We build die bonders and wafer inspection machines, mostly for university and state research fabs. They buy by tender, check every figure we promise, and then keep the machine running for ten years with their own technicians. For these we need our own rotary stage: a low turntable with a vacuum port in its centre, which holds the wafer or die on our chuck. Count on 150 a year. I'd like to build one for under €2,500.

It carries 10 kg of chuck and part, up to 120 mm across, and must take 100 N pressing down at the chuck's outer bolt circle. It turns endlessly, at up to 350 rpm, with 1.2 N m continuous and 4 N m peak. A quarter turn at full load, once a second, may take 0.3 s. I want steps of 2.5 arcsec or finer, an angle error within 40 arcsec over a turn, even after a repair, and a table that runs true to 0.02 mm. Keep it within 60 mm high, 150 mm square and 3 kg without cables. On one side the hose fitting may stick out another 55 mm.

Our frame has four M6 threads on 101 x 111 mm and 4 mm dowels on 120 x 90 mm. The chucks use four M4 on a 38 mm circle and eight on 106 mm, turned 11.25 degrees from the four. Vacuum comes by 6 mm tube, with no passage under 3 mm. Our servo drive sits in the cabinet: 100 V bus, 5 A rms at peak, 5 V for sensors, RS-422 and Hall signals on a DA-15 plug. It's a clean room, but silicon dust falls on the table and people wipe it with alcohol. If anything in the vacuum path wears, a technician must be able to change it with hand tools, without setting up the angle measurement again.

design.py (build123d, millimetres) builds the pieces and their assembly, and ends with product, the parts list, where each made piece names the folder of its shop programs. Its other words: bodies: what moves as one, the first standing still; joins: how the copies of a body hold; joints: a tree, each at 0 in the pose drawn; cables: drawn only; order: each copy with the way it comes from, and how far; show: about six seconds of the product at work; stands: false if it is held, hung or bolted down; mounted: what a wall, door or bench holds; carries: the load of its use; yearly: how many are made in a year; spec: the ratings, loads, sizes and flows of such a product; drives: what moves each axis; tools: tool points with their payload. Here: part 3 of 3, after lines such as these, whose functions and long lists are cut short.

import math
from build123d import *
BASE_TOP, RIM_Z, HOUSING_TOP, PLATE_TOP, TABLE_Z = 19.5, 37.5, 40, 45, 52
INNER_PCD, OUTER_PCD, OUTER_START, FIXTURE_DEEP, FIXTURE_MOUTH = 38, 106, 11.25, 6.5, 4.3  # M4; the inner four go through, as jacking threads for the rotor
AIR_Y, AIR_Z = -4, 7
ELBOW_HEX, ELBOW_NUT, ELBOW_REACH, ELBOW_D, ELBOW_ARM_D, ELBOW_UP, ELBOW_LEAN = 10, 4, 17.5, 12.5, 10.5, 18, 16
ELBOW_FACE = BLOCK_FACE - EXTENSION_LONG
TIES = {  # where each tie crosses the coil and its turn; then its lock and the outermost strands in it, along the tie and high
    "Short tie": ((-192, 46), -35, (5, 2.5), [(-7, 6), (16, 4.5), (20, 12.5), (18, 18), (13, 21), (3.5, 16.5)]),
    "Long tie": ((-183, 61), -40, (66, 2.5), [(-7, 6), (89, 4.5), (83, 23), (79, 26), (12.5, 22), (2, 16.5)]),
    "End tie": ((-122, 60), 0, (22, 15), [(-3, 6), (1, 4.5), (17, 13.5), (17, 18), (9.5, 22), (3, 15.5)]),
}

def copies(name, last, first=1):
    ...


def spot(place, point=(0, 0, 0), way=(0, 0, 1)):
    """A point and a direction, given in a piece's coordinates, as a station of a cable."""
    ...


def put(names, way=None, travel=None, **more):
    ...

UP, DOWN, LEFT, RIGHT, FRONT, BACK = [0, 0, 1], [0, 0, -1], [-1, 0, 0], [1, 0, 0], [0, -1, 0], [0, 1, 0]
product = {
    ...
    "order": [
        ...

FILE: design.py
        put("@spindle", UP, 25), put(copies("Foot screw", 6), DOWN, 22),
        put("Housing-1", UP, 40), put(copies("Housing screw", 8), DOWN, 30),
        put("Top plate-1", UP, 15), put(copies("Top plate screw", 8), UP, 20),
        put("@block", LEFT, 10), put(copies("Block screw", 2), LEFT, 18),
        put("Block cap-1", UP, 40), put(copies("Washer", 2), UP, 40), put(copies("Spring washer", 2), UP, 40), put(copies("Cap screw", 2), UP, 45),
        put(["Motor grommet-1", "Feedback grommet-1"], LEFT, 26), put("Port extension-1", LEFT, 12), put(["Elbow nut-1", "Elbow body-1"], LEFT, 8),
        # A depth gauge from the chamber's ceiling through the open window to the glass gives the shim; the slots then set the readhead on the track.
        put("@reader", DOWN, 20), put(copies("Washer", 4, 3), DOWN, 12), put(copies("Bracket screw", 2), DOWN, 20),
        put("@interface", DOWN, 14), put("Motor socket-1", DOWN, 14), put(copies("Board screw", 3), DOWN, 16),
        put("Hall plug-1", DOWN, 20), put(["Hall plug-2", "Readhead plug-1", "Thermistor plug-1"], path=[[0, -3, 0], [0, 0, -12]]),
        put("Feedback plug-1", path=[[-3, 0, 0], [0, 0, -12]]), put("Motor plug-1", path=[[-6, 0, 0], [0, 0, -14]]),
        put("@Motor clamp", DOWN, 14), put("@Feedback clamp", DOWN, 14), put(["Earth terminal-1", "Jacket sleeve-1"], DOWN, 14),
        put("Spring washer-3", DOWN, 14), put(copies("Wiring screw", 3), DOWN, 18),
        put("Bottom cover-1", DOWN, 6), put(copies("Cover screw", 6), DOWN, 9),
        put(copies("Slotted plug", 4), UP, 6), put(copies("Screw seal", 24), in_place="poured"), put("Label-1", FRONT, 5),
        put("@plug", UP, 30),
        put("@earth lead", UP, 30), put("Breakout sleeve-1", UP, 20), put(copies("Lead marker", 3), UP, 20), put(copies("Ferrule", 3), UP, 20),
        put("Cable marker-1", BACK, 20), put("Plug marker-1", UP, 20), put([f"{name}-1" for name in TIES], in_place="tied"),
    ],
    "show": [{"move": {"theta": 90}, "seconds": 1}, {"move": {"theta": 180}, "seconds": 1}, {"move": {"theta": 172}, "seconds": 0.6},
             {"move": {"theta": 360}, "seconds": 1.4}, {"move": {"theta": 0}, "seconds": 2}],
    "carries": [{"on": ["Platter-1"], "newtons": 100}],
    "stands": False,
    "mounted": ["Base-1"],
    "spec": {
        "grams": 2400,
        "volts": 100,
        "loads": [{"joint": "theta", "newton_metres": 4}, {"on": "Platter-1", "newtons": 100, "way": DOWN, "at": [OUTER_PCD / 2, 0, TABLE_Z]}],
        # A vacuum, drawn from the port to the elbow; the pressure lies on the outside
        "flows": [{"of": "air", "bar": 1, "bore": 3, "in": spot(Pos(ELBOW_FACE - ELBOW_REACH, AIR_Y, AIR_Z) * Rot(ELBOW_LEAN, 0, 0), (0, 0, ELBOW_UP - 3))[0],
                   "out": [0, 0, TABLE_Z - 2]}],
    },
}
